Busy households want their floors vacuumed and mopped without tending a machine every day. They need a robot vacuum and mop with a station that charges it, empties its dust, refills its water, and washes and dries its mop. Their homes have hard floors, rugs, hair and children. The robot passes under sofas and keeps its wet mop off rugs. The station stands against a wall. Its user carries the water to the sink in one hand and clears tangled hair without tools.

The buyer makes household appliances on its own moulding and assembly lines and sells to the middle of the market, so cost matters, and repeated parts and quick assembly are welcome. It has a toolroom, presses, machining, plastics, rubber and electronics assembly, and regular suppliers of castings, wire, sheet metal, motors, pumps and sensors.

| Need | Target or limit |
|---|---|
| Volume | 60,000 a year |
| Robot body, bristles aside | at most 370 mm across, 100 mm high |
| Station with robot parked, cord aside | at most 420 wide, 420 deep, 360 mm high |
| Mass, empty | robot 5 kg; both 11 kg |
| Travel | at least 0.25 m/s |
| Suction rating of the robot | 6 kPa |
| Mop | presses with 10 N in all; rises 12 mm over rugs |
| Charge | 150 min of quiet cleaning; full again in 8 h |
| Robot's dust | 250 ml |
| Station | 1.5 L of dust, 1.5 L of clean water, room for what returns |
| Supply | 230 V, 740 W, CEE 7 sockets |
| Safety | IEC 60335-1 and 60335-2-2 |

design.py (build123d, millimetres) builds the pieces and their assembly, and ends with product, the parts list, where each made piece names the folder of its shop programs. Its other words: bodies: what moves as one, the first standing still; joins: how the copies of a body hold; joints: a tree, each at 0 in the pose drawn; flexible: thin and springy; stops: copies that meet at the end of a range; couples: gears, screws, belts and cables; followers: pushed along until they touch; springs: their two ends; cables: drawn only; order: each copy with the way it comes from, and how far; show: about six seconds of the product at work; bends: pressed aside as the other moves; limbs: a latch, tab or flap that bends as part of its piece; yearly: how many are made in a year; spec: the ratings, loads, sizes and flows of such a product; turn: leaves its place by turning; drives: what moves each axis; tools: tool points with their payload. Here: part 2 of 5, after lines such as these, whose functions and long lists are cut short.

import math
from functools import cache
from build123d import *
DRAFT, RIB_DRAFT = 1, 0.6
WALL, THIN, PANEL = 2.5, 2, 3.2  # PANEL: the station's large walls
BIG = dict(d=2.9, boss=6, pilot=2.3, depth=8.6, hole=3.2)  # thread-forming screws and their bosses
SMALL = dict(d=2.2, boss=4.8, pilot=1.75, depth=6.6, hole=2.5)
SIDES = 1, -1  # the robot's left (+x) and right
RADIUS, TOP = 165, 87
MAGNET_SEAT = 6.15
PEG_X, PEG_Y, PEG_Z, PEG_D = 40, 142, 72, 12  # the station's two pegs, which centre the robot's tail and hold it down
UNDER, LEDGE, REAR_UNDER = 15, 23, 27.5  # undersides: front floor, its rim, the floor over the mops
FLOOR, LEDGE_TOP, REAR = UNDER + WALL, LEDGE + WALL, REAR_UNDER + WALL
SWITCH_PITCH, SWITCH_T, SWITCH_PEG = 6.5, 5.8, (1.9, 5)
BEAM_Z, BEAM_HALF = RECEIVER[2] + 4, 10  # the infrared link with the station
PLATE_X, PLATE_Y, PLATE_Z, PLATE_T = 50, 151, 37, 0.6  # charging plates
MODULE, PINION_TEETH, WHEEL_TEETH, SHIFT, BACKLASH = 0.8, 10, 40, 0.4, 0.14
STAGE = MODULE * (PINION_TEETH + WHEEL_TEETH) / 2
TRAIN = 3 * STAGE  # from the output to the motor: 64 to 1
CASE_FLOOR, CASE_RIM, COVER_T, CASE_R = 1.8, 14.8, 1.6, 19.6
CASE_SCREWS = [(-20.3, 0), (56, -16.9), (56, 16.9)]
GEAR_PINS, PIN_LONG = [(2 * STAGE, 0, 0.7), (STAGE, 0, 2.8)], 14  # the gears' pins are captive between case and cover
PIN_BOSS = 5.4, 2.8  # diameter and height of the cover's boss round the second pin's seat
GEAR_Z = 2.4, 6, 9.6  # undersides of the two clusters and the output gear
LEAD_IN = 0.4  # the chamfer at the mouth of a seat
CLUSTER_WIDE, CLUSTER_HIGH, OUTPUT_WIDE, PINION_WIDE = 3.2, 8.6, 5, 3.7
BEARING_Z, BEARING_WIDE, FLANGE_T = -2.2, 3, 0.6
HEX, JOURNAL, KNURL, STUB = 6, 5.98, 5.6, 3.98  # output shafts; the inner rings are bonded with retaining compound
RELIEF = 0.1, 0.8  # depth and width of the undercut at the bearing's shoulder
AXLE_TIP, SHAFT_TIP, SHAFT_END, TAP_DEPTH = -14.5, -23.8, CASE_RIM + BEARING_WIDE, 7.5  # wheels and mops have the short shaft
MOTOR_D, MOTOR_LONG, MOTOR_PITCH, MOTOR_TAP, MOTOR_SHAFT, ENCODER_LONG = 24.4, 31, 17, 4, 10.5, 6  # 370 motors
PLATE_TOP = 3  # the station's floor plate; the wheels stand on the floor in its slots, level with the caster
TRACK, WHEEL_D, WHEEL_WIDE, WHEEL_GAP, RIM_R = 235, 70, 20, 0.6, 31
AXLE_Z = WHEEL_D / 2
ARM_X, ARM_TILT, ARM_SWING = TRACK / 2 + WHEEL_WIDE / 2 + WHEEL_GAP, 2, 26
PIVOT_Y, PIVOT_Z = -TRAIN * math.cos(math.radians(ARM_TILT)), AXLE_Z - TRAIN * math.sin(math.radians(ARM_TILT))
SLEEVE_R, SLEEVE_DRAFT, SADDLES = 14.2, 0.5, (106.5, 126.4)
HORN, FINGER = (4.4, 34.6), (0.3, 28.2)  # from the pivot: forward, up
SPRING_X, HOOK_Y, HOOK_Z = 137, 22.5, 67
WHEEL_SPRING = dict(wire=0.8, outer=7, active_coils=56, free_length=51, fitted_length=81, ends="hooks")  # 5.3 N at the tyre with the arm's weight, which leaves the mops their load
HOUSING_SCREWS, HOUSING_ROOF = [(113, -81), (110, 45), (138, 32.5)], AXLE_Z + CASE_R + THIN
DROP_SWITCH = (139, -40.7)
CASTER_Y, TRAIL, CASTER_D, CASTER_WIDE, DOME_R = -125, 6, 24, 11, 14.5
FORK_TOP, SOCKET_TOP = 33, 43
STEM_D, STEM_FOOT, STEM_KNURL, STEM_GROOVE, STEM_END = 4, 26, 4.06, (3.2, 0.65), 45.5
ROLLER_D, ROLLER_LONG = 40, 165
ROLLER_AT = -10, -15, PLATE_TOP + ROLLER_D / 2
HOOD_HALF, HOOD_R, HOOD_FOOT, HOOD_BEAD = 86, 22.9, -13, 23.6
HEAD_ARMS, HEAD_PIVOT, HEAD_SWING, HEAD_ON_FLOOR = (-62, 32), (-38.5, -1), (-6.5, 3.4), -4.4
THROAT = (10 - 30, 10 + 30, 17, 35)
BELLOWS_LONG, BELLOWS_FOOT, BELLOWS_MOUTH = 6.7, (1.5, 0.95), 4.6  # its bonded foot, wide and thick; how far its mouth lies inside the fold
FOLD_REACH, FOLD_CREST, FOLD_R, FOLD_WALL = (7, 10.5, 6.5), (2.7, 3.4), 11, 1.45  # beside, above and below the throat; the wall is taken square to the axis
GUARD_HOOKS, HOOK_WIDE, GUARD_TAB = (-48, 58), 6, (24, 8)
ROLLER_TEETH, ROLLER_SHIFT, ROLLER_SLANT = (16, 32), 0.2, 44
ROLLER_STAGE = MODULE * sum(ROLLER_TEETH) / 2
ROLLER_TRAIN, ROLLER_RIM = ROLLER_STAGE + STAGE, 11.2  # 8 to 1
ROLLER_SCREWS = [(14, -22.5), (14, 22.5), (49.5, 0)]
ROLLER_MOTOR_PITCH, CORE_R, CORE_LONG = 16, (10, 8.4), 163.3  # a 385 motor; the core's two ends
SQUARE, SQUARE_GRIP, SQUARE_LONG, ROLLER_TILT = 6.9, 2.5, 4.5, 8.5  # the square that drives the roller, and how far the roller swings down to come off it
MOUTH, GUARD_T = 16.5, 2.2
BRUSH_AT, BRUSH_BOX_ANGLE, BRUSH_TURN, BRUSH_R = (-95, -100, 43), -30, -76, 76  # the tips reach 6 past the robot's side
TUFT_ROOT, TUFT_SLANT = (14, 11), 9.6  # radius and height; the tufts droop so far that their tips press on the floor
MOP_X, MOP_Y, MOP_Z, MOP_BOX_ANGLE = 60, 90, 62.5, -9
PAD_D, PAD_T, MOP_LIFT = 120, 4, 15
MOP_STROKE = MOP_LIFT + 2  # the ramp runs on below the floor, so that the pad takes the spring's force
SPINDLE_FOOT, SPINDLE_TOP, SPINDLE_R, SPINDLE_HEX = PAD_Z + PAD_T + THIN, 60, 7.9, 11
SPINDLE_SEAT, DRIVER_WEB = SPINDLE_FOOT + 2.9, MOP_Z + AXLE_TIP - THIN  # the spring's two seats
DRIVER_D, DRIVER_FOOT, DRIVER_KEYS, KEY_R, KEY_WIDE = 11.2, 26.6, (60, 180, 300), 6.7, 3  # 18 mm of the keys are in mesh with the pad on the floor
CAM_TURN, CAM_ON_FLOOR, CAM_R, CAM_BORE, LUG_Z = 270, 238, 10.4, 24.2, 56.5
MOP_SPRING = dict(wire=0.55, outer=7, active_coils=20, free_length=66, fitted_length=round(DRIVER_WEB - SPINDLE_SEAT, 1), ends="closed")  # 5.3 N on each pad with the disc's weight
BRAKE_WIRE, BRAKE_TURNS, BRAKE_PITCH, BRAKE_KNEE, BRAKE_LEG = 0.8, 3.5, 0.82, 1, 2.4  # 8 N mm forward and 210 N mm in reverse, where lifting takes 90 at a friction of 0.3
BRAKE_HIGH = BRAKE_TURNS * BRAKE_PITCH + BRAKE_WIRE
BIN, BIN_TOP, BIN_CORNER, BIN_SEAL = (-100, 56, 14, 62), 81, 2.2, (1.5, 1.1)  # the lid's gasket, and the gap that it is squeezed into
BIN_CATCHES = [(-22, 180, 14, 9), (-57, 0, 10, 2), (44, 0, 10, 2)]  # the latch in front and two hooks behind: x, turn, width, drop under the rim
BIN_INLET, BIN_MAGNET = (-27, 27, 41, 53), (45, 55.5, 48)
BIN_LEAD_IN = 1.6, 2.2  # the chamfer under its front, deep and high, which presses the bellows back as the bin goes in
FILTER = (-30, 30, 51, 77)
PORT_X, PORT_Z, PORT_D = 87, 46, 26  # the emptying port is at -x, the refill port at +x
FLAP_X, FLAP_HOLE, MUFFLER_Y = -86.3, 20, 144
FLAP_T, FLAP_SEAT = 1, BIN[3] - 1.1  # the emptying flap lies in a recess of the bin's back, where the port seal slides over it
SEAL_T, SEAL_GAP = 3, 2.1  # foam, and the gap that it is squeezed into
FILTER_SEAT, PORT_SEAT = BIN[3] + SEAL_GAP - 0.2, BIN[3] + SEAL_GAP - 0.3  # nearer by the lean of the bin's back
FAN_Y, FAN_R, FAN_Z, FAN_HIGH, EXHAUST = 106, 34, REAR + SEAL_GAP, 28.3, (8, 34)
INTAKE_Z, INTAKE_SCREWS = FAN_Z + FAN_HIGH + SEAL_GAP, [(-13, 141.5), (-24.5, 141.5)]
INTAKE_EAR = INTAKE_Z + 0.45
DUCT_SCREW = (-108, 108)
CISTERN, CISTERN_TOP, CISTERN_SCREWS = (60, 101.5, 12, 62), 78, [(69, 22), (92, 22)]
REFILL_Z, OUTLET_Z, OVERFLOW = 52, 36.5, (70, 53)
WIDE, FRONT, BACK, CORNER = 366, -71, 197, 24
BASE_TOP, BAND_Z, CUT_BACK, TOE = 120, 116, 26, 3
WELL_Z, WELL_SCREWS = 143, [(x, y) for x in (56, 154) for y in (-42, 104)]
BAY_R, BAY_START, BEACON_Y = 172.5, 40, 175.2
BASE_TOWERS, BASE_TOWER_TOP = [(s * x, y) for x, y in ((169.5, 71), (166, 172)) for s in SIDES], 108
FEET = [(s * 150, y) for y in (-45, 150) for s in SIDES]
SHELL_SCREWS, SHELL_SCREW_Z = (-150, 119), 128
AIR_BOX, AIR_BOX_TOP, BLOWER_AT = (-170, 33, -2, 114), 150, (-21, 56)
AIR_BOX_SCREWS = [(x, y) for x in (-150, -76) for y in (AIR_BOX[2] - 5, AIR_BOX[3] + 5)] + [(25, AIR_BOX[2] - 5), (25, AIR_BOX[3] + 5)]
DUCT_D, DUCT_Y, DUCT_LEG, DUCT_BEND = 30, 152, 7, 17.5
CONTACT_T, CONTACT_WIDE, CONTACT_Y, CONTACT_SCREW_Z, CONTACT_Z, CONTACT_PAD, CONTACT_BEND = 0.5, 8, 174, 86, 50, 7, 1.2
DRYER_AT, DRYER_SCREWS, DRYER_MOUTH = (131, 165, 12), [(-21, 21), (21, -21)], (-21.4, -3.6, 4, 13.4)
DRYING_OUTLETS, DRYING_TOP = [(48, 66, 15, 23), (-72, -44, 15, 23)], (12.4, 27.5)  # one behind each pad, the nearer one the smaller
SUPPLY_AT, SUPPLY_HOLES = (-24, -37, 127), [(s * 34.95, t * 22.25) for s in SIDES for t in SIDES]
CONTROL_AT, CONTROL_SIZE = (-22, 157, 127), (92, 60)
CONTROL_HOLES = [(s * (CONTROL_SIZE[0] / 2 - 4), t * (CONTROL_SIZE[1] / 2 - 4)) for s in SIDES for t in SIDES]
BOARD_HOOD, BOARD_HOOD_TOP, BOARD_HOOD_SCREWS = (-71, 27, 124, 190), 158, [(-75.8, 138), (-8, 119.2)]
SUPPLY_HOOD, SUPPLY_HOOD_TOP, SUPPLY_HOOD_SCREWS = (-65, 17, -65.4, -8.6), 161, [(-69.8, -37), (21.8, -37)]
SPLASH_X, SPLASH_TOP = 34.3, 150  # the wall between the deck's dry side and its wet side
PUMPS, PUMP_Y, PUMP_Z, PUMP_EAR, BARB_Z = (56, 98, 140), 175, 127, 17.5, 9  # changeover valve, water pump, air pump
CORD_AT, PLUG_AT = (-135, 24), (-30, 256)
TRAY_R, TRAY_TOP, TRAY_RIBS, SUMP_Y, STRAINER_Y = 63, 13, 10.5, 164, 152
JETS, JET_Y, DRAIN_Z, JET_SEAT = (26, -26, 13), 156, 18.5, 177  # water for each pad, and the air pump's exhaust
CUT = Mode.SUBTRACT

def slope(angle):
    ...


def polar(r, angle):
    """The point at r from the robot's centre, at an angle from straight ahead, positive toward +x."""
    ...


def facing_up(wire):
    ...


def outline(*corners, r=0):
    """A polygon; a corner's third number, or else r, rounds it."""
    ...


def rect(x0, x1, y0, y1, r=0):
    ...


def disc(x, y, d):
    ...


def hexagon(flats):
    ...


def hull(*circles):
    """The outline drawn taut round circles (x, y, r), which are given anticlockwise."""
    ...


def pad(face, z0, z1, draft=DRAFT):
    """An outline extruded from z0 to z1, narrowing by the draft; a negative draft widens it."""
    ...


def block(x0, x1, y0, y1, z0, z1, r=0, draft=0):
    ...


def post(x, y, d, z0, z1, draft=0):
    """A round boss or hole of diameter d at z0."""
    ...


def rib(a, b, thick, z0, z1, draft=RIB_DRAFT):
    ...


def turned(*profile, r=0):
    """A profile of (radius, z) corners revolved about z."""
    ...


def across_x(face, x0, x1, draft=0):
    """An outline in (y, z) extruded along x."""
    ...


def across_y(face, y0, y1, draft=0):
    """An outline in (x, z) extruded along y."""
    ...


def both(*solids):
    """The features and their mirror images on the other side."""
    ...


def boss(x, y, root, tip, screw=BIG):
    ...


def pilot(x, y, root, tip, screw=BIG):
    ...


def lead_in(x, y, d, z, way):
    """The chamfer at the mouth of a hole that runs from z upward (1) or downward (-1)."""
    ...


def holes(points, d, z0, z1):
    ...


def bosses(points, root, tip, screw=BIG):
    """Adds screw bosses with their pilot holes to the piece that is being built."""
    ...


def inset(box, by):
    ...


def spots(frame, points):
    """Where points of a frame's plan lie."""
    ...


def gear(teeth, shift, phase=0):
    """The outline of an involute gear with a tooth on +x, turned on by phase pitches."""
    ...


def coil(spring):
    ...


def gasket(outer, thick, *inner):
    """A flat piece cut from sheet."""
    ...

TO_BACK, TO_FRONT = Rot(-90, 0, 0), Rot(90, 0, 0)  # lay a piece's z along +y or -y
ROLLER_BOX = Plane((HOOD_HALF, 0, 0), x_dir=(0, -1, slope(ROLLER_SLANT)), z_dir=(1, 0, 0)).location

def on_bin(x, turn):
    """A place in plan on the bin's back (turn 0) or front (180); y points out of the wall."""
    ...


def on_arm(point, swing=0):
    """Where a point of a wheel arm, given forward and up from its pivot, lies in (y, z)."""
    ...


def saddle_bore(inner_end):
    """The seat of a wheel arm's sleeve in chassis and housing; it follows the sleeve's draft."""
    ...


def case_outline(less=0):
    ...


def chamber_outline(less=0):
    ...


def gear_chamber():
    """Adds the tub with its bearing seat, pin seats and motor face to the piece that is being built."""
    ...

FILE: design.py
def make_right_arm():
    """The gear case as a wheel arm: the sleeve round the motor is its pivot, the horn takes the spring and the finger works the drop switch."""
    horn, finger = [(TRAIN + x, y) for x, y in (HORN, FINGER)]
    with BuildPart() as arm:
        add([post(TRAIN, 0, 2 * SLEEVE_R, 0, CASE_FLOOR + 0.4), pad(hull((TRAIN, 0, 9), (*horn, 5), (*finger, 3.4)), 0, 3, 0)])
        gear_chamber()
        add(Pos(TRAIN, 0) * turned((MOTOR_D / 2 + 0.1, 0), (MOTOR_D / 2 + 0.32, -24), (SLEEVE_R - 24 * slope(SLEEVE_DRAFT), -24), (SLEEVE_R, 0)))
        add([post(*horn, 4.4, 2, 13, RIB_DRAFT), post(*finger, 4, 2, 14, RIB_DRAFT)])
        add([pilot(x, y, 0, CASE_RIM) for x, y in CASE_SCREWS], mode=CUT)
    return arm.part


def make_left_arm():
    with BuildPart() as arm:
        add(mirror(make_right_arm(), Plane.XZ, mode=Mode.PRIVATE))
    return arm.part


def make_gear_cover():
    """Its tapered lip enters the case before the pins and the stub meet their holes."""
    foot = GEAR_Z[0] + CLUSTER_HIGH + 0.2 - CASE_RIM
    with BuildPart() as cover:
        add([pad(case_outline(0.15), 0, COVER_T, 0), post(0, 0, 11.4, 0, BEARING_WIDE + 0.9, 8), post(2 * STAGE, 0, 5.4, 0, foot, DRAFT), post(STAGE, 0, PIN_BOSS[0], 0, PIN_BOSS[1], DRAFT)])
        add(pad(chamber_outline(0.1), 0, -4.6, 5).cut(pad(chamber_outline(1.6), 0, -5, -DRAFT), block(-30, 12, -30, 30, 0, -5, 0, -5)))
        add([post(0, 0, 7.96, -1, BEARING_WIDE), post(0, 0, 6.6, -1, 5), *(post(x, y, 2, -5, z + PIN_LONG - CASE_RIM + 0.05) for x, y, z in GEAR_PINS), *holes(CASE_SCREWS, BIG["hole"], -1, 3)], mode=CUT)
        add([lead_in(0, 0, 7.96, 0, 1), lead_in(2 * STAGE, 0, 2, foot, 1), lead_in(STAGE, 0, 2, 0, 1)], mode=CUT)
    return cover.part


def pinion(bore, deep=0):
    """With a depth, it has a hub whose blind bore stops on the shaft's end."""
    with BuildPart() as wheel:
        extrude(gear(PINION_TEETH, SHIFT, 0.5), PINION_WIDE)
        if deep:
            add(post(0, 0, 5, PINION_WIDE, deep + 1.2, DRAFT))
        add([post(0, 0, bore, 0, deep or PINION_WIDE), lead_in(0, 0, bore, 0, 1)], mode=CUT)
    return wheel.part


def make_pinion():
    return pinion(1.96, MOTOR_SHAFT - GEAR_Z[0] + 0.3)  # pressed on a 2 mm motor shaft


def make_roller_pinion():
    return pinion(2.26)  # pressed on a 2.3 mm motor shaft, flush with its end


def cluster(teeth, shift, high):
    with BuildPart() as wheel:
        extrude(gear(WHEEL_TEETH, -SHIFT), CLUSTER_WIDE)
        add(turned((7.6, -1), (13, -1), (12.8, 1.2), (7.8, 1.2)), mode=CUT)
        extrude(Pos(0, 0, CLUSTER_WIDE) * gear(teeth, shift, 0.5), high - CLUSTER_WIDE)
        Hole(1.04)
    return wheel.part


def make_cluster_gear():
    return cluster(PINION_TEETH, SHIFT, CLUSTER_HIGH)


def make_roller_cluster():
    return cluster(ROLLER_TEETH[0], ROLLER_SHIFT, 8.1)


def make_output_gear():
    with BuildPart() as wheel:
        extrude(gear(WHEEL_TEETH, -SHIFT), OUTPUT_WIDE)
        add([turned((5.4, -1), (12.8, -1), (12.6, 1.3), (5.6, 1.3)), turned((5.4, 6), (12.8, 6), (12.6, 3.7), (5.6, 3.7))], mode=CUT)
        Hole(KNURL / 2 - 0.04)  # pressed on the knurl
    return wheel.part


def output_shaft(tip):
    """Hexagon bar, turned to a journal, a knurled seat and a stub, and tapped M3 in its tip."""
    r, knurl, stub = JOURNAL / 2, KNURL / 2, STUB / 2
    with BuildPart() as shaft:
        extrude(Pos(0, 0, tip) * hexagon(HEX), BEARING_Z - tip)
        add(turned((0, BEARING_Z), (r - RELIEF[0], BEARING_Z), (r - RELIEF[0], BEARING_Z + RELIEF[1] / 2), (r, BEARING_Z + RELIEF[1]), (r, GEAR_Z[2] - 0.5), (knurl, GEAR_Z[2] - 0.2),
                   (knurl, CASE_RIM - 0.3), (knurl - 0.3, CASE_RIM), (stub, CASE_RIM), (stub, SHAFT_END - 0.3), (stub - 0.3, SHAFT_END), (0, SHAFT_END)))
        add(turned((0, tip), (1.5, tip), (1.5, tip + TAP_DEPTH), (1.25, tip + TAP_DEPTH), (1.25, tip + TAP_DEPTH + 1.5), (0, tip + TAP_DEPTH + 2.25)), mode=CUT)
    return shaft.part


def make_axle():
    return output_shaft(AXLE_TIP)


def make_drive_shaft():
    return output_shaft(SHAFT_TIP)


# ================================================================ wheels and caster
def make_wheel_hub():
    """In the arm's frame: a dished web on a hexagon socket."""
    near, far, web = -WHEEL_GAP - 0.4, -WHEEL_GAP - WHEEL_WIDE + 0.4, AXLE_TIP - THIN
    with BuildPart() as hub:
        add(turned((0, BEARING_Z - 0.5), (5.6, BEARING_Z - 0.5), (5.8, AXLE_TIP), (RIM_R - 2.3, AXLE_TIP), (RIM_R - 2.1, near), (RIM_R - 0.18, near), (RIM_R, web),
                   (RIM_R - 0.1, far), (RIM_R - 2, far), (RIM_R - 2.2, web), (0, web)))
        add([Rot(0, 0, 60 * k) * rib((5, 0), (RIM_R - 1.5, 0), 1.4, AXLE_TIP - 0.5, -5) for k in range(6)])
        add([pad(hexagon(HEX + 0.24), BEARING_Z - 0.5, AXLE_TIP, 0.5), post(0, 0, 3.2, AXLE_TIP + 1, far)], mode=CUT)
    return hub.part


def make_tyre():
    """Moulded over the hub, with staggered tread blocks."""
    near, mid, far, blocks = -WHEEL_GAP, -WHEEL_GAP - WHEEL_WIDE / 2, -WHEEL_GAP - WHEEL_WIDE, 18
    with BuildPart() as tyre:
        add(turned((RIM_R - 0.18, near), (WHEEL_D / 2 - 0.3, near, 1), (WHEEL_D / 2, mid), (WHEEL_D / 2 - 0.3, far, 1), (RIM_R - 0.1, far), (RIM_R - 0.1, far + 0.4),
                   (RIM_R, AXLE_TIP - THIN), (RIM_R - 0.18, near - 0.4)))
        add([Rot(0, 0, 180 / blocks * (k + 0.5)) * block(WHEEL_D / 2 - 1.8, WHEEL_D / 2 + 2, -1.9, 1.9, (near + 1, far - 1)[k % 2], mid + (1, -1)[k % 2], 0, DRAFT)
             for k in range(2 * blocks)], mode=CUT)
    return tyre.part


def make_left_wheel_housing():
    """A hood over wheel and arm, which caps the pivot and stops the arm both ways."""
    z, top = PIVOT_Z, AXLE_Z + WHEEL_D / 2 + 4
    arch = lambda d: across_x(outline((-60, z - 1), (60, z - 1), (60, 40 - d), (40 - d, 56 - d, 20), (17, top - d, 20), (-17, top - d, 20), (-42 + d, 56 - d, 20), (-60, 40 - d)), 90, 160)
    stop = on_arm(HORN, ARM_SWING)[0] + 5
    with BuildPart() as housing:
        add([block(103.6, 131, -42, 40, z, top + 1, 3, RIB_DRAFT) & arch(0), block(126, 149.4, -45.5, 27.6, z, HOUSING_ROOF, 3, RIB_DRAFT),
             block(103.9, 127.6, -77.4, -38, z, z + SLEEVE_R + 2.6, 2, RIB_DRAFT), block(148, 157.5, -7, 11, z, z + THIN, 1)])
        add([pad(hull((x, y, 3.6), (x, y - math.copysign(5.6, y), 3.7)), z, z + THIN, 0) for x, y in HOUSING_SCREWS])
        add([block(ARM_X + 0.2, ARM_X + 3, stop - 0.17, stop + 9, HOUSING_ROOF - 1, HOOK_Z + 4, 0, RIB_DRAFT), post(SPRING_X, HOOK_Y, 5, HOUSING_ROOF - 1, HOOK_Z + 5, DRAFT)])
        add([post(DROP_SWITCH[0] + s * SWITCH_PITCH / 2, DROP_SWITCH[1], SWITCH_PEG[0], HOUSING_ROOF - 1, HOUSING_ROOF + SWITCH_PEG[1]) for s in SIDES])
        add([block(105.7, 128.9, -39.9, 37.9, z, top, 1, RIB_DRAFT) & arch(THIN), block(127.7, 147.4, -60, 25.6, z, HOUSING_ROOF - THIN, 0, RIB_DRAFT),
             block(107.9, 125.1, -75.3, -42, z, z + SLEEVE_R + 0.6, 0, RIB_DRAFT), saddle_bore(100),
             *holes(HOUSING_SCREWS, BIG["hole"], z - 1, z + 3)], mode=CUT)
    return housing.part


def make_right_wheel_housing():
    with BuildPart() as housing:
        add(mirror(make_left_wheel_housing(), Plane.YZ, mode=Mode.PRIVATE))
    return housing.part


def make_wheel_spring():
    return coil(WHEEL_SPRING)


def fork_pin_holes():
    return [across_x(disc(0, CASTER_D / 2, 3), s * 4, s * 40) for s in SIDES]


def make_caster_fork(pierced=True):
    """A dome round the wheel; the origin is on the floor under the axle."""
    r, roof = CASTER_D / 2, CASTER_D + 3.2
    with BuildPart() as fork:
        add([turned((0, 6), (8, 6), (DOME_R - 0.2, 12, 7), (DOME_R, roof), (0, roof)), post(0, TRAIL, 9, roof, FORK_TOP, DRAFT)])
        add([block(-CASTER_WIDE / 2 - 0.6, CASTER_WIDE / 2 + 0.6, -r - 0.8, r + 0.8, 5, CASTER_D + 0.8, 3.5, RIB_DRAFT), post(0, TRAIL, STEM_D, STEM_FOOT, FORK_TOP)], mode=CUT)
        add(both(pad(outline((7.7, -8.6), (11.6, -3), (11.6, 3), (7.7, 8.6), r=0.6), roof, 11.4, DRAFT)), mode=CUT)  # the cheeks are cored from above
        if pierced:
            add(fork_pin_holes(), mode=CUT)
    return fork.part


def make_caster_wheel():
    r, w = CASTER_D / 2, CASTER_WIDE / 2
    side = [(r - 0.3, w, 1.6), (r - 2.6, w), (r - 2.8, 1.2), (3.8, 1.2), (3.6, w + 0.2), (1.61, w + 0.2)]
    with BuildPart() as wheel:
        add(turned((r, 0), *side, (1.56, 0), *((a, -b, *fillet) for a, b, *fillet in side[::-1])))
    return wheel.part


def make_caster_stem():
    """Knurled into the fork, with a groove for its clip."""
    r, knurl, neck, wide = STEM_D / 2, STEM_KNURL / 2, STEM_GROOVE[0] / 2, STEM_GROOVE[1]
    groove, end = SOCKET_TOP + 0.2 - STEM_FOOT, STEM_END - STEM_FOOT
    with BuildPart() as stem:
        add(turned((0, 0), (knurl, 0), (knurl, 6.5), (r, 6.8), (r, groove), (neck, groove), (neck, groove + wide), (r, groove + wide), (r, end - 0.3), (r - 0.3, end), (0, end)))
    return stem.part


# ================================================================ floating head and roller
def hood_cores():
    """What the side cores form: the throat, each arm's pin hole and the gear case's pilots."""
    pilots = [ROLLER_BOX * pilot(x, y, -9, 0.3, dict(SMALL, depth=7.5)) for x, y in ROLLER_SCREWS[:2]] + [ROLLER_BOX * post(x, y, 4, 0.3, 30) for x, y in ROLLER_SCREWS[:2]]
    pins = [[across_x(disc(*HEAD_PIVOT, 3), x - s * 2.5, x + s * 2.5), across_x(disc(*HEAD_PIVOT, 8), x + s * 2.5, s * 115)] for x, s in zip(HEAD_ARMS, (-1, 1))]
    return [across_y(rect(*THROAT, 3), 17, 60, -DRAFT)], pins[0], pins[1] + pilots


def make_roller_hood(pierced=True):
    x0, x1, _, high = THROAT
    vault = lambda r, half, foot: block(-half, half, -30, 30, foot, 40, 0, RIB_DRAFT) & across_x(
        outline((-r - 0.15, foot), (r + 0.15, foot), (r - 0.25, r, r - 1), (-r + 0.25, r, r - 1)), -100, 100)
    with BuildPart() as hood:
        add([vault(HOOD_R - 0.15, HOOD_HALF, HOOD_FOOT), block(-HOOD_HALF + 1, HOOD_HALF - 1, -HOOD_BEAD, HOOD_BEAD, HOOD_FOOT, -5, 0, RIB_DRAFT),
             block(x0 - 3.2, x1 + 3.2, -2, HOOD_BEAD - 0.3, HOOD_FOOT, high + 3, 2, RIB_DRAFT)])
        for x in HEAD_ARMS:
            y, z = HEAD_PIVOT
            add(block(x - 2.1, x + 2.1, y - 3.8, -21.5, HOOD_FOOT, z + 4, 0, RIB_DRAFT).cut(across_x(outline((-25, HOOD_FOOT), (y - 5, z - 2.6), (y - 5, HOOD_FOOT)), x - 3, x + 3)))
        rest = FLOOR - ROLLER_AT[2] + (19 - HEAD_PIVOT[0]) * slope(-HEAD_SWING[0])  # a lug that lands on the chassis when the head drops
        add(block(-HOOD_HALF - 6, 1 - HOOD_HALF, 16, 19, HOOD_FOOT, 5, 0, RIB_DRAFT).cut(block(-100, -HOOD_HALF - 1, 10, 25, HOOD_FOOT, rest, 0, RIB_DRAFT)))
        for x, y in ROLLER_SCREWS[:2]:
            _, y, z = (ROLLER_BOX * Pos(x, y)).position
            add(block(HOOD_HALF - 9, HOOD_HALF, y - 3.2, y + 4.2, HOOD_FOOT, z + 3, 0, RIB_DRAFT))
        add([vault(ROLLER_D / 2 + 0.9, HOOD_HALF - 1.9, HOOD_FOOT), block(x0 - 1.2, x1 + 1.2, 0, ROLLER_D / 2 + 0.95, HOOD_FOOT, high + 1, 1, RIB_DRAFT)], mode=CUT)
        for r, s in ((6.2, -1), (9.7, 1)):  # notches for the idle cap and the drive's bearing
            add(across_x(outline((-r - 0.2, HOOD_FOOT - 1), (r + 0.2, HOOD_FOOT - 1), (r - 0.1, r, r - 0.5), (-r + 0.1, r, r - 0.5)), s * 83, s * 90), mode=CUT)
        if pierced:
            add([core for cores in hood_cores() for core in cores], mode=CUT)
    return hood.part


def make_roller_guard():
    """The sole round the mouth; its four hooks have 45 degree return faces, and let go at a pull of 20 N on the two finger tabs; about its top face."""
    y, grip, half = HOOD_BEAD + 0.1, -5 - HOOD_FOOT, HOOK_WIDE / 2
    hook = outline((y + 0.1, 0), (y + 1.3, 0), (y + 1.1, grip + 3.2), (y + 0.3, grip + 3.2), (y - 0.7, grip + 0.9), (y - 0.7, grip + 0.6), (y - 0.05, grip - 0.05))
    with BuildPart() as guard:
        add(block(-HOOD_HALF, HOOD_HALF - 0.2, -y - 1.7, y + 1.7, 0, -GUARD_T, 3, 12))
        add([block(x - GUARD_TAB[0] / 2, x + GUARD_TAB[0] / 2, y - 4, y + 1.7 + GUARD_TAB[1], 0, -GUARD_T, 4, 12) for x in GUARD_HOOKS])
        add(block(-ROLLER_LONG / 2 - 0.5, ROLLER_LONG / 2 + 0.5, -MOUTH, MOUTH, -3, 1, 2), mode=CUT)
        for turn, places in ((0, GUARD_HOOKS), (180, [-x for x in GUARD_HOOKS])):
            add([Rot(0, 0, turn) * block(x - half - 0.6, x + half + 0.6, y - 1.8, y + 0.1, -3, 1) for x in places], mode=CUT)
            add([Rot(0, 0, turn) * (across_x(hook, x - 6, x + 6) & block(x - half, x + half, 0, 40, 0, 20, 0, DRAFT)) for x in places])
    return guard.part


def make_guard_lip():
    """A soft blade behind the mouth, which turns what the roller throws up into the throat; about its top face."""
    half, drop = ROLLER_LONG / 2, ROLLER_D / 2 + HOOD_FOOT - GUARD_T - 1.5
    with BuildPart() as lip:
        add([block(-half, half, 0, 4.6, 0, -1.2, 0, 3), block(-half, half, 0, 1.7, 0, -drop, 0, 3)])
    return lip.part


def core_body():
    """The core's outside along z, with five grooves that key the sleeve."""
    idle, driven = -ROLLER_LONG / 2, CORE_LONG - ROLLER_LONG / 2
    groove = block(CORE_R[1] - 0.8, 14, -1.9, 1.9, driven, idle + 8, 0, 0.5)
    return (Pos(0, 0, idle) * Solid.make_cone(*CORE_R, CORE_LONG)).cut(*(Rot(0, 0, 72 * k) * groove for k in range(5)))


def core_bore():
    idle, driven = -ROLLER_LONG / 2, CORE_LONG - ROLLER_LONG / 2
    return turned((0, idle), (7.99 + LEAD_IN, idle), (7.99, idle + LEAD_IN), (7.955, idle + 5), (7.3, idle + 5), (5.9, driven - 7.5), (0, driven - 7.5))


def make_roller_core():
    """Along z: a bearing seat in the idle end and a square socket in the driven end."""
    driven, socket = CORE_LONG - ROLLER_LONG / 2, SQUARE / 2 + 0.2
    with BuildPart() as core:
        add(core_body())
        add([core_bore(), block(-socket, socket, -socket, socket, driven, driven - SQUARE_LONG - 0.6, 0, 0.5)], mode=CUT)
    return core.part


def make_roller_sleeve():
    """Silicone over the core, with five fins in a V that lead hair to the throat."""
    half, fins, twist = CORE_LONG - ROLLER_LONG / 2, 5, 40
    star = [p for k in range(fins) for p in (polar(11.4, 360 / fins * k - 5), polar(ROLLER_D / 2, 360 / fins * k - 2), polar(ROLLER_D / 2, 360 / fins * k + 2),
                                              polar(11.4, 360 / fins * k + 5), polar(11.6, 360 / fins * (k + 0.5)))]
    edges = [e for k in range(0, len(star), 5) for e in (*(Edge.make_line(star[k + n], star[k + n + 1]) for n in range(3)),
                                                         Edge.make_three_point_arc(star[k + 3], star[k + 4], star[(k + 5) % len(star)]))]
    wing = Solid.extrude_linear_with_rotation(facing_up(Wire(edges)), (0, 0, 0), (0, 0, half), twist)
    with BuildPart() as sleeve:
        add([wing, wing.mirror(Plane.XY)])
        add(core_body(), mode=CUT)
    return sleeve.part


def make_idle_cap():
    """Along the roller's axis from its idle end; the foot stands on the guard."""
    with BuildPart() as cap:
        add([post(0, 0, 20, -0.3, -1.1), post(0, 0, 10, -0.3, 0), post(0, 0, 8.04, 0, 5 - LEAD_IN), post(0, 0, 8.04, 5 - LEAD_IN, 5, 45)])
        add(pad(outline((-6, HOOD_FOOT + 0.05), (6, HOOD_FOOT + 0.05), (6, 6, 5.9), (-6, 6, 5.9)), -0.3, -3.3, 0))
        add(post(0, 0, 4.4, -3.3, 3, DRAFT), mode=CUT)
    return cap.part

def roller_case_outline():
    (a, b), nose = [(x, y, 3.2) for x, y in ROLLER_SCREWS[:2]], (*ROLLER_SCREWS[2], 3.2)
    return hull((0, 0, 15.7), a, (ROLLER_TRAIN, -7.5, 7), nose, (ROLLER_TRAIN, 7.5, 7), b)


def make_roller_case():
    with BuildPart() as case:
        add([pad(roller_case_outline(), 0, ROLLER_RIM, RIB_DRAFT), post(0, 0, 19, 0, -3)])
        side = [(9.5, -16, 3.2), (20, -15, 5), (ROLLER_TRAIN, -7.5, 4.6)]
        add(pad(hull((0, 0, 13.95), *side, (ROLLER_TRAIN + 1.5, 0, 4.7), *((x, -y, r) for x, y, r in side[::-1])), ROLLER_RIM, CASE_FLOOR, DRAFT), mode=CUT)
        add(post(ROLLER_STAGE, 0, 6, 1, 2.1))
        add([post(0, 0, 15.12, -3, 1, 0.5), lead_in(0, 0, 15.12, -3, 1), post(0, 0, 13.4, -4, 3), post(ROLLER_STAGE, 0, 2, -1, 3), lead_in(ROLLER_STAGE, 0, 2, 2.1, -1),
             post(ROLLER_TRAIN, 0, 10.1, -1, 3), pilot(*ROLLER_SCREWS[2], 0, ROLLER_RIM, SMALL),
             *holes([(ROLLER_TRAIN, s * ROLLER_MOTOR_PITCH / 2) for s in SIDES], 2.8, -1, 3), *(post(x, y, 2.7, ROLLER_RIM, 0, RIB_DRAFT) for x, y in ROLLER_SCREWS[:2])], mode=CUT)
    return case.part


def make_roller_cover():
    with BuildPart() as cover:
        add([pad(roller_case_outline(), 0, COVER_T, 0), post(ROLLER_STAGE, 0, 6, 0, -0.7)])
        add([post(0, 0, 4.1, -1, 3), lead_in(0, 0, 4.1, 0, 1), post(ROLLER_STAGE, 0, 2, -1, 0.85), lead_in(ROLLER_STAGE, 0, 2, -0.7, 1), *holes(ROLLER_SCREWS, SMALL["hole"], -1, 3)], mode=CUT)
    return cover.part


def make_roller_gear():
    """In the roller case's frame: the gear, its journal and the square that drives the core."""
    neck, half = CORE_LONG - ROLLER_LONG / 2 - HOOD_HALF, SQUARE / 2
    with BuildPart() as wheel:
        extrude(Pos(0, 0, 2.2) * gear(ROLLER_TEETH[1], -ROLLER_SHIFT), 4.5)
        add(turned((4.6, 7), (10, 7), (9.8, 4.6), (4.8, 4.6)), mode=CUT)
        add([post(0, 0, 11.4, 2.2, 1), post(0, 0, 10.04, 1, -3.2), post(0, 0, 4.04, 6, ROLLER_RIM + COVER_T, 0.5)])
        add(block(-half, half, -half, half, -3.2, neck - SQUARE_GRIP, 0, 0.5))
        add(pad(Pos(0, 0, SQUARE_GRIP - neck) * facing_up(wheel.faces().sort_by(Axis.Z)[0].outer_wire()), neck - SQUARE_GRIP, neck - SQUARE_LONG, 20))
        add(post(0, 0, 2.6, neck - SQUARE_LONG, 4.5, RIB_DRAFT), mode=CUT)
    return wheel.part


def make_bellows(hollow=True):
    """One fold of 30 Shore A from the throat to the bin's face, soft enough to let the head float; z points at the bin."""
    x0, x1, z0, z1 = THROAT
    w, h = (x1 - x0) / 2 + 0.4, (z1 - z0) / 2 + 0.4
    (wide, thick), (low, high), (beside, above, below) = BELLOWS_FOOT, FOLD_CREST, FOLD_REACH
    foot = rect(-w - wide, w + wide, -h - wide, h + wide, 3 + wide)
    fold = lambda z, less=0: Pos(0, 0, z) * rect(*inset((-w - beside, w + beside, -h - above, h + below), less), FOLD_R - less)
    with BuildPart() as bellows:
        loft([foot, fold(low), fold(high), fold(BELLOWS_LONG, BELLOWS_MOUTH)], ruled=True)
        if hollow:
            lip = [fold(z, BELLOWS_MOUTH + 1) for z in (BELLOWS_LONG - 0.3, BELLOWS_LONG + 1)]
            loft([Pos(0, 0, thick) * foot, fold(high - 0.25, FOLD_WALL), fold(high, FOLD_WALL), *lip], ruled=True, mode=CUT)
            add(block(-w, w, -h, h, -1, low, 3), mode=CUT)
    return bellows.part


# ================================================================ side brush and mops
TUFTS = [Rot(0, 0, turn) * Pos(TUFT_ROOT[0], 0, TUFT_ROOT[1]) * Rot(0, 90 + TUFT_SLANT, 0) for turn in (0, 180)]


def make_brush_hub(drilled=True):
    """Two arms on a hexagon socket; the origin is on the floor."""
    tip, top = BRUSH_AT[2] + SHAFT_TIP, UNDER - 1
    with BuildPart() as hub:
        add([post(0, 0, 18, top, top - 4, 15), post(0, 0, 11.6, top, tip + 8, DRAFT), block(-21, 21, -2.4, 2.4, top, top - 6.4, 1, 2)])
        add([Rot(0, 0, BRUSH_BOX_ANGLE - BRUSH_TURN) * pad(hexagon(HEX + 0.2), tip + 8, tip, 0.5), post(0, 0, 3.2, tip - 3, tip + 1), post(0, 0, 7.4, 6, tip - THIN, DRAFT)], mode=CUT)
        if drilled:
            add([place * post(0, 0, 2.5, 0, 10) for place in TUFTS], mode=CUT)
    return hub.part


def keyed(play, foot):
    """The driver's outside with its keys, grown by a play, from the spindle's top down to foot."""
    half = KEY_WIDE / 2 + play
    return [post(0, 0, DRIVER_D + 2 * play, SPINDLE_TOP, foot, 0.5), *(Rot(0, 0, a) * block(4, KEY_R + play, -half, half, SPINDLE_TOP, foot, 0, 0.5) for a in DRIVER_KEYS)]


def make_mop_driver():
    """Screwed to the shaft's hexagon; the spindle slides on its keys, and the spring lies in its foot."""
    with BuildPart() as driver:
        add(keyed(0, DRIVER_FOOT))
        add([pad(hexagon(HEX + 0.24), SPINDLE_TOP, DRIVER_WEB + THIN, 0.5), post(0, 0, 3.2, DRIVER_WEB - 1, DRIVER_WEB + 3),
             post(0, 0, MOP_SPRING["outer"] + 0.7, DRIVER_FOOT, DRIVER_WEB, 0.5)], mode=CUT)
    return driver.part


def make_mop_spindle():
    """Slides on the driver; its lug rides on the cam, and its foot takes the disc."""
    lug, shoulder = outline((-1.5, SPINDLE_TOP), (-1.4, LUG_Z - 1.4, 1.35), (1.4, LUG_Z - 1.4, 1.35), (1.5, SPINDLE_TOP)), SPINDLE_FOOT + 3.2
    with BuildPart() as spindle:
        add([post(0, 0, 2 * SPINDLE_R, SPINDLE_TOP, shoulder, 0.5), pad(hexagon(SPINDLE_HEX), shoulder, SPINDLE_FOOT, DRAFT),
             across_x(lug, SPINDLE_R - 1, CAM_R) & block(0, CAM_R, -3, 3, SPINDLE_TOP, 50, 0, DRAFT)])
        add([*keyed(0.15, DRIVER_FOOT - 0.6), post(0, 0, MOP_SPRING["outer"] + 0.4, DRIVER_FOOT, SPINDLE_SEAT), post(0, 0, MAGNET_SEAT, SPINDLE_FOOT, SPINDLE_FOOT + 2)], mode=CUT)
    return spindle.part


def make_left_cam():
    """A sleeve with a helical ramp of 21 degrees between two stops; the brake is wound round its foot."""
    lead, spare, foot, top = MOP_STROKE * 360 / CAM_TURN, 10.8, REAR + 0.1, MOP_Z - 0.2
    low = LUG_Z - 1.53 - MOP_STROKE - lead * spare / 360
    with BuildPart() as cam:
        add(turned((SPINDLE_R + 0.15, foot), (CAM_R - 0.3, foot), (CAM_R, foot + 0.3), (CAM_R, 34), (CAM_BORE / 2 - 0.15, 34), (CAM_BORE / 2 - 0.15, 35.8), (CAM_R + 0.2, 35.8),
                   (CAM_R - 0.05, top), (SPINDLE_R + 0.45, top)))
        path = Edge.make_helix(lead, lead * (CAM_TURN + 2 * spare) / 360, (SPINDLE_R + CAM_R) / 2, (0, 0, low))
        ramp = Solid.sweep(Plane.XZ.location * rect(SPINDLE_R - 1.5, CAM_R + 2, low, low + 26), Wire([path]), is_frenet=True)
        add(Rot(0, 0, -CAM_TURN - spare) * ramp, mode=CUT)
    return cam.part


def make_right_cam():
    with BuildPart() as cam:
        add(mirror(make_left_cam(), Plane.XZ, mode=Mode.PRIVATE))
    return cam.part


def make_cam_brake():
    """A wrap spring whose leg lies in a slot of the chassis: it lets the cam turn forward and grips it in reverse."""
    r, z = CAM_R + BRAKE_WIRE / 2, BRAKE_WIRE / 2
    with BuildPart() as brake:
        with BuildLine(Plane.XY.offset(z)):
            leg = Line((r + BRAKE_KNEE + BRAKE_LEG, -BRAKE_KNEE), (r + BRAKE_KNEE, -BRAKE_KNEE))
            JernArc(leg @ 1, leg % 1, BRAKE_KNEE, -75)
        with BuildSketch(Plane((r + BRAKE_KNEE + BRAKE_LEG, -BRAKE_KNEE, z), z_dir=(1, 0, 0))):
            Circle(BRAKE_WIRE / 2 - 0.01)
        sweep()
        add(turned((CAM_R, 0), (CAM_R + BRAKE_WIRE, 0), (CAM_R + BRAKE_WIRE, BRAKE_HIGH), (CAM_R, BRAKE_HIGH)))
    return brake.part


def make_mop_spring():
    return coil(MOP_SPRING)


def make_mop_disc():
    """Carries the pad, and lets the water through its slots."""
    r, ribs = PAD_D / 2 - 2, 8
    with BuildPart() as plate:
        add(turned((0, 0), (r, 0), (r - 0.06, 3), (r - 1.6, 3), (r - 1.8, THIN), (8.6, THIN), (8.4, 5.2), (0, 5.2)))
        add([Rot(0, 0, 360 / ribs * k) * rib((7.5, 0), (r - 1, 0), 1.3, 1, 3.6, 0) for k in range(ribs)])
        add([pad(hexagon(SPINDLE_HEX + 0.2), 5.2, THIN, DRAFT), post(0, 0, MAGNET_SEAT, -1, 3)] + [Rot(0, 0, 360 / ribs * (k + 0.5)) * block(26, 35, -7, 7, -1, 3, 3) for k in range(ribs)], mode=CUT)
    return plate.part


def make_mop_pad():
    return gasket(disc(0, 0, PAD_D), PAD_T, disc(0, 0, 16))


# ================================================================ air and water in the robot
def bin_openings():
    """The inlet in front; the filter's window and the emptying port behind; on both sides, the notches that the lid's catches enter."""
    notches = [on_bin(x, turn) * across_y(rect(-wide / 2 - 0.3, wide / 2 + 0.3, BIN_TOP - drop - 2.6, BIN_TOP - drop), -0.9, 35, -DRAFT) for x, turn, wide, drop in BIN_CATCHES]
    port = across_y(disc(FLAP_X, PORT_Z, FLAP_HOLE), BIN[3] - 3.2, 97, -DRAFT) + across_y(disc(FLAP_X, PORT_Z, FLAP_HOLE + 2.6), FLAP_SEAT, 97, -DRAFT)
    return ([across_y(rect(*BIN_INLET, 3), BIN[2] + 3.4, -20, -DRAFT), notches[0]],
            [across_y(rect(*FILTER, 3), BIN[3] - 3.2, 97, -DRAFT), port, *notches[1:]])


def make_bin(pierced=True):
    back, (deep, high) = BIN[3] - 1.8, BIN_LEAD_IN
    with BuildPart() as tub:
        add(block(*BIN, BIN_TOP, REAR, BIN_CORNER, RIB_DRAFT))
        add(block(*inset(BIN, 1.8), BIN_TOP, REAR + 1.8, 0.8, RIB_DRAFT), mode=CUT)
        foot = BIN[2] + (BIN_TOP - REAR) * slope(RIB_DRAFT)
        add(across_x(outline((foot + deep, REAR), (foot - deep, REAR + 2 * high), (foot - deep, REAR)), *BIN[:2]), mode=CUT)
        x, y, z = BIN_MAGNET  # tells the robot that the bin and its filter are in
        add([post(x, y, MAGNET_SEAT + 3.6, REAR + 1, z + 2.6, DRAFT), rib((x, y), (x, back + 0.4), MAGNET_SEAT + 1.4, REAR + 1, z + 2.6)])
        add(post(x, y, MAGNET_SEAT + 0.3, REAR, z + 1, 0.5), mode=CUT)
        rail = outline((31, back - 9.9), (36.3, back - 9.9), (36.3, back + 0.6), (34.4, back + 0.6), (34.4, back - 8.1), (31, back - 8.1))
        add(both(pad(rail, REAR + 1, FILTER[3], 0.5), rib((20, back - 7), (20, back + 0.4), 1.4, REAR + 1, FILTER[2] - 4)))  # rails and seats of the filter
        if pierced:
            add([core for cores in bin_openings() for core in cores], mode=CUT)
    return tub.part


def make_bin_lid():
    """Hooks in behind, and latches in front by a tab with a finger lip; it has a finger pocket on each side of a grip; about its underside."""
    pockets, grip, thick = [(-75, -59, 24, 52), (-55, -39, 24, 52)], block(-77, -37, 22, 54, 0, -9, 5, 3), 1.6
    with BuildPart() as lid:
        add([block(*BIN, 0, thick, BIN_CORNER), block(*inset(BIN, 3.3), 0, -2.5, 1.6), grip])
        add([block(*inset(BIN, 4.5), 0, -3, 0.5).cut(grip), *(block(*pocket, thick, -7.2, 3, 3) for pocket in pockets)], mode=CUT)
        add(both(rib((20, BIN[3] - 9.5), (20, BIN[3] - 3.4), 1.2, 0, FILTER[3] + 1.4 - BIN_TOP - BIN_SEAL[1])))  # keep the filter down
        for x, turn, wide, drop in BIN_CATCHES:
            place, z, half = on_bin(x, turn), -BIN_SEAL[1] - drop - 0.05, wide / 2
            outside = [(3.8, z - 2.4), (3.8, z - 1.2), (1.55, z - 0.6)] if turn else [(1.3, z - 2.4)]
            catch = outline((0.15, 0), (0.05, z), (-0.7, z), (-0.65, z - 0.6), (0.3, z - 2.4), *outside, (1.4, 0))
            add(place * block(-half - 2.5, half + 2.5, -1, 1.4, 0, thick))
            add(place * block(-half - 0.5, half + 0.5, -0.9, 0.15, -1, 3), mode=CUT)
            add(place * (across_x(catch, -half - 1, half + 1) & block(-half, half, -5, 9, 0, -20, 0, DRAFT)))
    return lid.part


def make_bin_gasket():
    return gasket(rect(*inset(BIN, 0.1), BIN_CORNER), BIN_SEAL[0], rect(*inset(BIN, 3.2), 1.5))


def make_inlet_flap():
    """Rubber, glued along its top inside the bin: suction lifts it, and it falls shut on the dirt."""
    x0, x1, z0, z1 = BIN_INLET
    return gasket(rect(x0 - 1.5, x1 + 1.5, (z0 - z1) / 2 - 4, (z1 - z0) / 2 + 1.5, 2), 0.5)


def make_bin_flap():
    """Rubber, glued along its top: the robot's suction shuts it and the station's opens it."""
    return gasket(disc(0, 0, FLAP_HOLE + 2), FLAP_T)


def make_filter_seal():
    x0, x1, z0, z1 = FILTER
    return gasket(rect(x0 - 4.5, x1 + 4.5, z0 - 4, z1 + 3.5, 4), SEAL_T, rect(x0 - 1, x1 + 1, z0 - 0.5, z1, 3))


def make_port_seal():
    return gasket(disc(0, 0, FLAP_HOLE + 8.8), SEAL_T, disc(0, 0, FLAP_HOLE + 2.6))


def make_fan_ring():
    return gasket(disc(0, 0, 50), SEAL_T, disc(0, 0, 30))


def make_muffler():
    return gasket(rect(*EXHAUST, REAR, 58, 1), 10)


def intake_cores():
    """The way into the fan, between three bars that keep fingers from its blades, and the screw holes."""
    mouth = post(0, FAN_Y, 30.4, INTAKE_Z + 3.5, 30).cut(*(block(x - 0.8, x + 0.8, FAN_Y - 20, FAN_Y + 20, 20, 70) for x in (-7.5, 0, 7.5)))
    return [*mouth.solids(), *holes(INTAKE_SCREWS, BIG["hole"], INTAKE_Z + 3, 30)]


def make_intake_duct(pierced=True):
    """From the filter over the top of the fan, which it holds down."""
    x0, x1, z0, z1 = FILTER
    y, end = FILTER_SEAT, FAN_Y + 19
    with BuildPart() as duct:
        add([across_y(rect(x0 - 4.5, x1 + 4.5, z0 - 4, z1 + 3.8, 4), y, y + 7, DRAFT), across_y(rect(-32, 32, INTAKE_Z - 0.45, z1 + 3.2, 3), y + 1, end, RIB_DRAFT),
             across_y(rect(-28.2, -9, INTAKE_EAR - 0.17, INTAKE_EAR + 2.3), end - 1, 146, RIB_DRAFT)])
        add([across_y(rect(x0 - 2, x1 + 2, z0 - 1.5, z1 + 1.3, 2), y, y + 5, DRAFT), across_y(rect(-30, 30, INTAKE_Z + 1.55, z1 + 1.1, 1.5), y + 1, end - THIN, RIB_DRAFT)], mode=CUT)
        if pierced:
            add(intake_cores(), mode=CUT)
    return duct.part


def emptying_duct_core():
    return post(*DUCT_SCREW, BIG["hole"], PORT_Z - 1.5, PORT_Z + 40)


def make_emptying_duct(pierced=True):
    """From the bin's flap to the port in the skirt."""
    y, axis = PORT_SEAT, Pos(-PORT_X, 0, PORT_Z) * TO_BACK
    with BuildPart() as duct:
        add(axis * turned((0, y), (15.7, y), (15.65, y + THIN), (15.25, y + THIN), (14.3, 146), (13, 146), (12.05, y + THIN), (0, y + THIN)))
        add(across_y(disc(FLAP_X, PORT_Z, FLAP_HOLE + 2.6), y - 1, y + 3), mode=CUT)
        ear = across_y(rect(DUCT_SCREW[0] - 3.6, -PORT_X - 13.4, PORT_Z - 1.37, PORT_Z + 1.5), y, DUCT_SCREW[1] + 4, 0.5)
        add(ear & pad(outline((-PORT_X, y), (-PORT_X - 16.1, y), (-PORT_X - 16.7, 96), (-120, 104), (-120, 120), (-PORT_X, 120)), 30, 60, 0))
        add(post(0, 0, 2 * (RADIUS - 3.1), 20, 80), mode=Mode.INTERSECT)
        if pierced:
            add(emptying_duct_core(), mode=CUT)
    return duct.part


def cistern_barbs():
    return [Pos(PORT_X, 0, z) * TO_BACK for z in (OUTLET_Z, REFILL_Z)]


def barb_bores():
    return [place * post(0, 0, 2.1, CISTERN[3] + 7, CISTERN[3] - 3, RIB_DRAFT) for place in cistern_barbs()]


def make_water_tank(barbs=True):
    """75 ml, fixed; filled through the upper barb and emptied through the lower one. Its standpipe vents it, and overflows through the chassis on to the left mop."""
    back = CISTERN[3]
    with BuildPart() as tank:
        add(block(*CISTERN, CISTERN_TOP, REAR, 3.6, RIB_DRAFT))
        add(block(*inset(CISTERN, 1.6), CISTERN_TOP, REAR + 1.8, THIN, RIB_DRAFT), mode=CUT)
        add([*(boss(x, y, REAR + 1, REAR + 10) for x, y in CISTERN_SCREWS), post(*OVERFLOW, 7.2, REAR + 1, CISTERN_TOP - THIN, 0.5), post(*OVERFLOW, 6.7, REAR, REAR_UNDER - 1.5, DRAFT)])
        add([*(pilot(x, y, 50, REAR) for x, y in CISTERN_SCREWS), post(*OVERFLOW, 4.7, REAR_UNDER - 1.5, CISTERN_TOP, 0.5)], mode=CUT)
        if barbs:
            add([place * post(0, 0, 4.4, back - 1, back + 7, DRAFT) for place in cistern_barbs()])
            add(barb_bores(), mode=CUT)
    return tank.part


def make_water_tank_lid():
    with BuildPart() as lid:
        add([block(*CISTERN, 0, 1.8, 3.6), block(*inset(CISTERN, 1.7), 0, -1.5, 1.9)])
        add(block(*inset(CISTERN, 3), 0, -2, 1), mode=CUT)
    return lid.part


# ================================================================ station
FOOTPRINT = -WIDE / 2, WIDE / 2, FRONT, BACK
BAND_END = FRONT + 16  # where the side walls take over from the deck's front band
DRYER = Pos(DRYER_AT) * Rot(0, 0, -90)  # it blows along -x


def bay_mouth():
    """What is cut back from the side walls, between the toes and the band."""
    y = FRONT + CUT_BACK
    return across_x(outline((-130, 3.6), (FRONT - TOE, 4.6), (y - 0.1, 11, 19), (y, BAND_Z - 1.5, 8.5), (BAND_END, BAND_Z), (BAND_END, 150), (-130, 150)), -215, 215)


def cord_hole():
    return across_y(disc(*CORD_AT, 11.1) & rect(CORD_AT[0] - 9, CORD_AT[0] + 9, CORD_AT[1] - 5, CORD_AT[1] + 5), BACK - 5.2, 240)


def make_station_base(pierced=True):
    half, toe, lean = WIDE / 2, FRONT - TOE, BASE_TOP * slope(RIB_DRAFT)
    plan = lambda d, front: outline((-half + d, front), (half - d, front), (half - d, BACK - d, CORNER - d), (-half + d, BACK - d, CORNER - d))
    with BuildPart() as base:
        add(pad(plan(0, toe - lean), BASE_TOP, 0.5, RIB_DRAFT))
        ribs = both(*(rib((half - 5.9, y), (half + 3, y), THIN + 1, 2, BASE_TOP - PANEL, 0.5) for y in (FRONT + CUT_BACK + 2, 0)))  # carry the deck
        add(pad(plan(PANEL, -100), BASE_TOP, PLATE_TOP, RIB_DRAFT).cut(*ribs), mode=CUT)
        add(across_x(outline((toe - 2, 1.2), (toe + 10, PLATE_TOP), (toe + 10, 5), (toe - 2, 5)), 5 - half, half - 5), mode=CUT)  # the lip that the wheels climb
        add([post(x, y, 13, 2, BASE_TOWER_TOP, RIB_DRAFT) for x, y in BASE_TOWERS])
        add([post(x, y, 9.2, 0, BASE_TOWER_TOP - THIN, RIB_DRAFT) for x, y in BASE_TOWERS] + holes(BASE_TOWERS, BIG["hole"], 100, 110) + holes(FEET, 10.4, 0, 1.5), mode=CUT)
        # Each wheel rolls over the thin lip into a slot, whose flared rail catches it 14 off centre
        inner, rail, flare = (TRACK - WHEEL_WIDE) / 2 - 3.5, (TRACK + WHEEL_WIDE) / 2 + 0.5, 14
        add(both(pad(outline((rail + flare - 1, toe + 12), (rail + flare + 2, toe + 12), (rail + 2, -24), (rail + 2, 15), (rail - 1, 15), (rail - 1, -24)), 2, PLATE_TOP + 5)))
        add(both(pad(outline((inner, toe + 10), (rail + flare + 0.7, toe + 10), (rail, -24), (rail, 16), (inner, 16)), 0, 10, -DRAFT),
                 block(inner - 0.1, rail + flare + 0.9, toe - 2, toe + 10.5, 1.5, 5)), mode=CUT)
        add([Rot(0, 0, a) * block(BAY_R + PANEL + gap, BAY_R + PANEL + gap + 1.8, -4, 4, 2, 8, 0, DRAFT) for a, gap in ((22, 0.3), (66, 2), (110, 2), (158, 0.3))]
            + [Rot(0, 0, a) * block(BAY_R - 2.1, BAY_R - 0.3, -4, 4, 2, 8, 0, DRAFT) for a in (22, 158)])  # lugs that place the bay wall and the drying duct
        add(both(rib((MOP_X + TRAY_R + 1, MOP_Y - 24), (MOP_X + TRAY_R + 1, MOP_Y + 10), 1.8, 2, 8)))  # the tray slides in between these
        bosses(spots(DRYER, DRYER_SCREWS), 2, DRYER_AT[2])
        if pierced:
            add([bay_mouth(), cord_hole()], mode=CUT)
    return base.part


def shell_screw_cores(y0, y1, d):
    return [across_y(disc(x, SHELL_SCREW_Z, d), y0, y1, -RIB_DRAFT) for x in SHELL_SCREWS]


def deck_cores():
    return shell_screw_cores(BACK - 11, 240, BIG["pilot"] - 0.18)


def make_station_deck(pierced=True):
    """The bay's roof with its front band; all else in the station stands on it."""
    under, inner = BASE_TOP - PANEL, inset(FOOTPRINT, PANEL + 0.2)
    with BuildPart() as deck:
        add(block(*inner, BASE_TOP, under, CORNER - PANEL))
        band = block(*FOOTPRINT, BASE_TOP, BAND_Z, CORNER, DRAFT) & block(-200, 200, -100, BAND_END - 0.2, BASE_TOP, BAND_Z, 0, DRAFT)
        add(band.cut(block(*inset(FOOTPRINT, 3), BAND_Z, under, CORNER - 3, DRAFT)))
        lip = block(*inner, BASE_TOP, BASE_TOP + 3, CORNER - PANEL, 3).cut(block(*inset(inner, 1.8), BASE_TOP, 130, CORNER - PANEL - 1.8))
        add([lip, block(*inset(AIR_BOX, 2.4), BASE_TOP, BASE_TOP + 3, 5.6).cut(block(*inset(AIR_BOX, 4), BASE_TOP, 130, 4))])  # lips inside the shell and the air box
        add([Rot(0, 0, a) * block(r - 0.9, r + 0.9, -4, 4, under, under - 5, 0, DRAFT) for a in (22, 66, 114, 158) for r in (BAY_R - 1.2, BAY_R + PANEL + 1.2)])
        add([rib((40, y), (172, y), 1.6, BASE_TOP, BASE_TOP + 5) for y in (-42, -10, 50, 80)])  # ribs under the tank
        add(rib((SPLASH_X, inner[2] + 1), (SPLASH_X, inner[3] - 1), 2.2, BASE_TOP, SPLASH_TOP))  # keeps a leak from the mains parts
        add([block(x - 3.2, x + 3.2, BACK - 12.5, BACK - PANEL - 0.1, BASE_TOP, SHELL_SCREW_Z + 3.2, 0, DRAFT) for x in SHELL_SCREWS])
        add([block(x - 1.3, x + 1.3, BACK - 10.5, BACK - 5.5, under, SHELL_SCREW_Z - 3.4, 0, DRAFT) for x in SHELL_SCREWS], mode=CUT)
        bosses(BASE_TOWERS, under + 1, BASE_TOWER_TOP)
        bosses(WELL_SCREWS, BASE_TOP, WELL_Z)
        bosses(AIR_BOX_SCREWS + BOARD_HOOD_SCREWS + SUPPLY_HOOD_SCREWS + spots(Pos(SUPPLY_AT), SUPPLY_HOLES) + spots(Pos(CONTROL_AT), CONTROL_HOLES)
               + [(x + s * PUMP_EAR, PUMP_Y) for x in PUMPS for s in SIDES], BASE_TOP, PUMP_Z)
        add([block(-142, -72, DUCT_Y - 4, 210, 130, 110, 5, DRAFT), block(27.2, 33, 175, 190, 116, 121, 2), block(43, 69, 176, 189, 116, 121, 4),
             block(114, 142, 132, 150, 116, 121, 4)], mode=CUT)  # ways for duct, leads and hoses; the last two drain the wet side
        if pierced:
            add(deck_cores(), mode=CUT)
    return deck.part


def make_bay_wall():
    """The curved back of the bay, with the pegs and ports that meet the robot and the tray."""
    mid, half, r = (PLATE_TOP + BASE_TOP - PANEL) / 2, (BASE_TOP - PANEL - PLATE_TOP) / 2, PEG_D / 2
    at = lambda x, z: Pos(x, 0, z) * TO_BACK
    beam = lambda d, corner: rect(-BEAM_HALF - d, BEAM_HALF + d, BEAM_Z - 4 - d, BEAM_Z + 4 + d, corner)
    cheek = CONTACT_WIDE / 2 + 0.1
    with BuildPart() as wall:
        add([post(0, 0, 2 * (BAY_R + PANEL), 0, BASE_TOP), block(-WIDE / 2, WIDE / 2, BAY_START, BAY_START + PANEL, 0, BASE_TOP)])
        add(across_y(rect(4.6 - WIDE / 2, WIDE / 2 - 4.6, mid - half, mid + half), BAY_START, 190, 0.5), mode=Mode.INTERSECT)
        add([at(-PORT_X, PORT_Z) * post(0, 0, DUCT_D + 5, 130, DUCT_Y + DUCT_LEG, RIB_DRAFT), at(PORT_X, REFILL_Z) * post(0, 0, 12, 140, 160, DRAFT),
             across_y(beam(THIN, 3), 165, BAY_R + 8, DRAFT), *(at(x, DRAIN_Z) * post(0, 0, 10, 165, JET_SEAT, DRAFT) for x in JETS),
             *(at(s * PLATE_X, CONTACT_SCREW_Z) * boss(0, 0, 160, CONTACT_Y, SMALL) for s in SIDES)])
        add([across_y(rect(x - 0.9, x + 0.9, CONTACT_SCREW_Z + 2, CONTACT_SCREW_Z + 8), 162, CONTACT_Y + 2, 0.5)
             for s in SIDES for t in SIDES for x in (s * PLATE_X + t * (cheek + 0.8),)])  # cheeks keep the contacts from turning
        add(post(0, 0, 2 * BAY_R, 0, BASE_TOP), mode=CUT)
        add([at(s * PEG_X, PEG_Z) * turned((0, PEG_Y), (1.8, PEG_Y), (r - 0.1, PEG_Y + 8), (r + 0.1, 169.4), (0, 169.4)) for s in SIDES])
        add([at(-PORT_X, PORT_Z) * post(0, 0, DUCT_D + 0.2, DUCT_Y + DUCT_LEG + 6, 125, RIB_DRAFT), at(PORT_X, REFILL_Z) * post(0, 0, 8.2, 160, 140, 0.5),
             across_y(beam(0.1, 1), BAY_R + 9, BEACON_Y, RIB_DRAFT), across_y(beam(-1, 2), 165, 180), at(0, DRAIN_Z) * post(0, 0, 9.35, 180, 170, 0.5),
             *(at(x, DRAIN_Z) * post(0, 0, 6.2, JET_SEAT, 165, 0.5) for x in JETS), *(across_y(rect(*outlet, 1.5), 180, 150, DRAFT) for outlet in DRYING_OUTLETS),
             *(at(s * PEG_X, PEG_Z) * turned((0, PEG_Y + 4), (1.5, PEG_Y + 4), (r - 2.3, PEG_Y + 9), (r - 1.9, 180), (0, 180)) for s in SIDES),
             *(at(s * PLATE_X, CONTACT_SCREW_Z) * pilot(0, 0, 160, CONTACT_Y, dict(SMALL, depth=6.8)) for s in SIDES),
             *(across_y(rect(s * PLATE_X - 5.5, s * PLATE_X + 5.5, CONTACT_Z - 9, CONTACT_Z + 2, 1), 175, 155, DRAFT) for s in SIDES)], mode=CUT)
    return wall.part


def drying_windows():
    """The two outlets in front, and the blower's way in at the end."""
    x0, x1, z0, z1 = DRYER_MOUTH
    _, y, z = DRYER_AT
    return [across_y(rect(*outlet, 1.5), 174, 140, -DRAFT) for outlet in DRYING_OUTLETS], [across_x(rect(y - x1, y - x0, z + z0, z + z1), DRYER_AT[0] - 28, 130, -DRAFT)]


def make_drying_duct(pierced=True, wall=1.6):
    """Leads the blower's air along the back of the bay wall to both pads, under the jets and the drain; the base is its floor."""
    low, high = DRYING_TOP
    runs = (-77, -38, high), (-50, 50, low), (38, DRYER_AT[0] - 25, high)
    hollow = lambda d: [block(x0 + d, x1 - d, 156 + d, BACK - 4.8 - d, PLATE_TOP, top - d, 0, RIB_DRAFT).cut(post(0, 0, 2 * (BAY_R + PANEL + 0.1 + d), PLATE_TOP, high, -RIB_DRAFT))
                        for x0, x1, top in runs]
    with BuildPart() as duct:
        add(hollow(0))
        add(hollow(wall), mode=CUT)
        if pierced:
            add([core for cores in drying_windows() for core in cores], mode=CUT)
    return duct.part


def drain_bore():
    return across_y(disc(0, BAY_R + 9.5, 4.7), -1.5, -25)


def make_drain_socket(pierced=True):
    """A soft elbow in the bay wall; along +y, the tray's spigot enters its funnel, and the hose is pushed in from above."""
    seat, end = BAY_R + PANEL, BAY_R + 14
    with BuildPart() as socket:
        add([turned((0, BAY_R - 0.5), (4.55, BAY_R - 0.5), (4.6, seat), (5.5, seat), (5.3, end), (0, end)), block(-4.2, 4.2, -10, -1, seat, end, 0, DRAFT)])
        add(turned((0, BAY_R - 0.5), (4.1, BAY_R - 0.5), (2.9, BAY_R + 2), (2.8, BAY_R + 6), (2.3, BAY_R + 6), (2.2, end - THIN), (0, end - THIN)), mode=CUT)
        if pierced:
            add(drain_bore(), mode=CUT)
    return socket.part
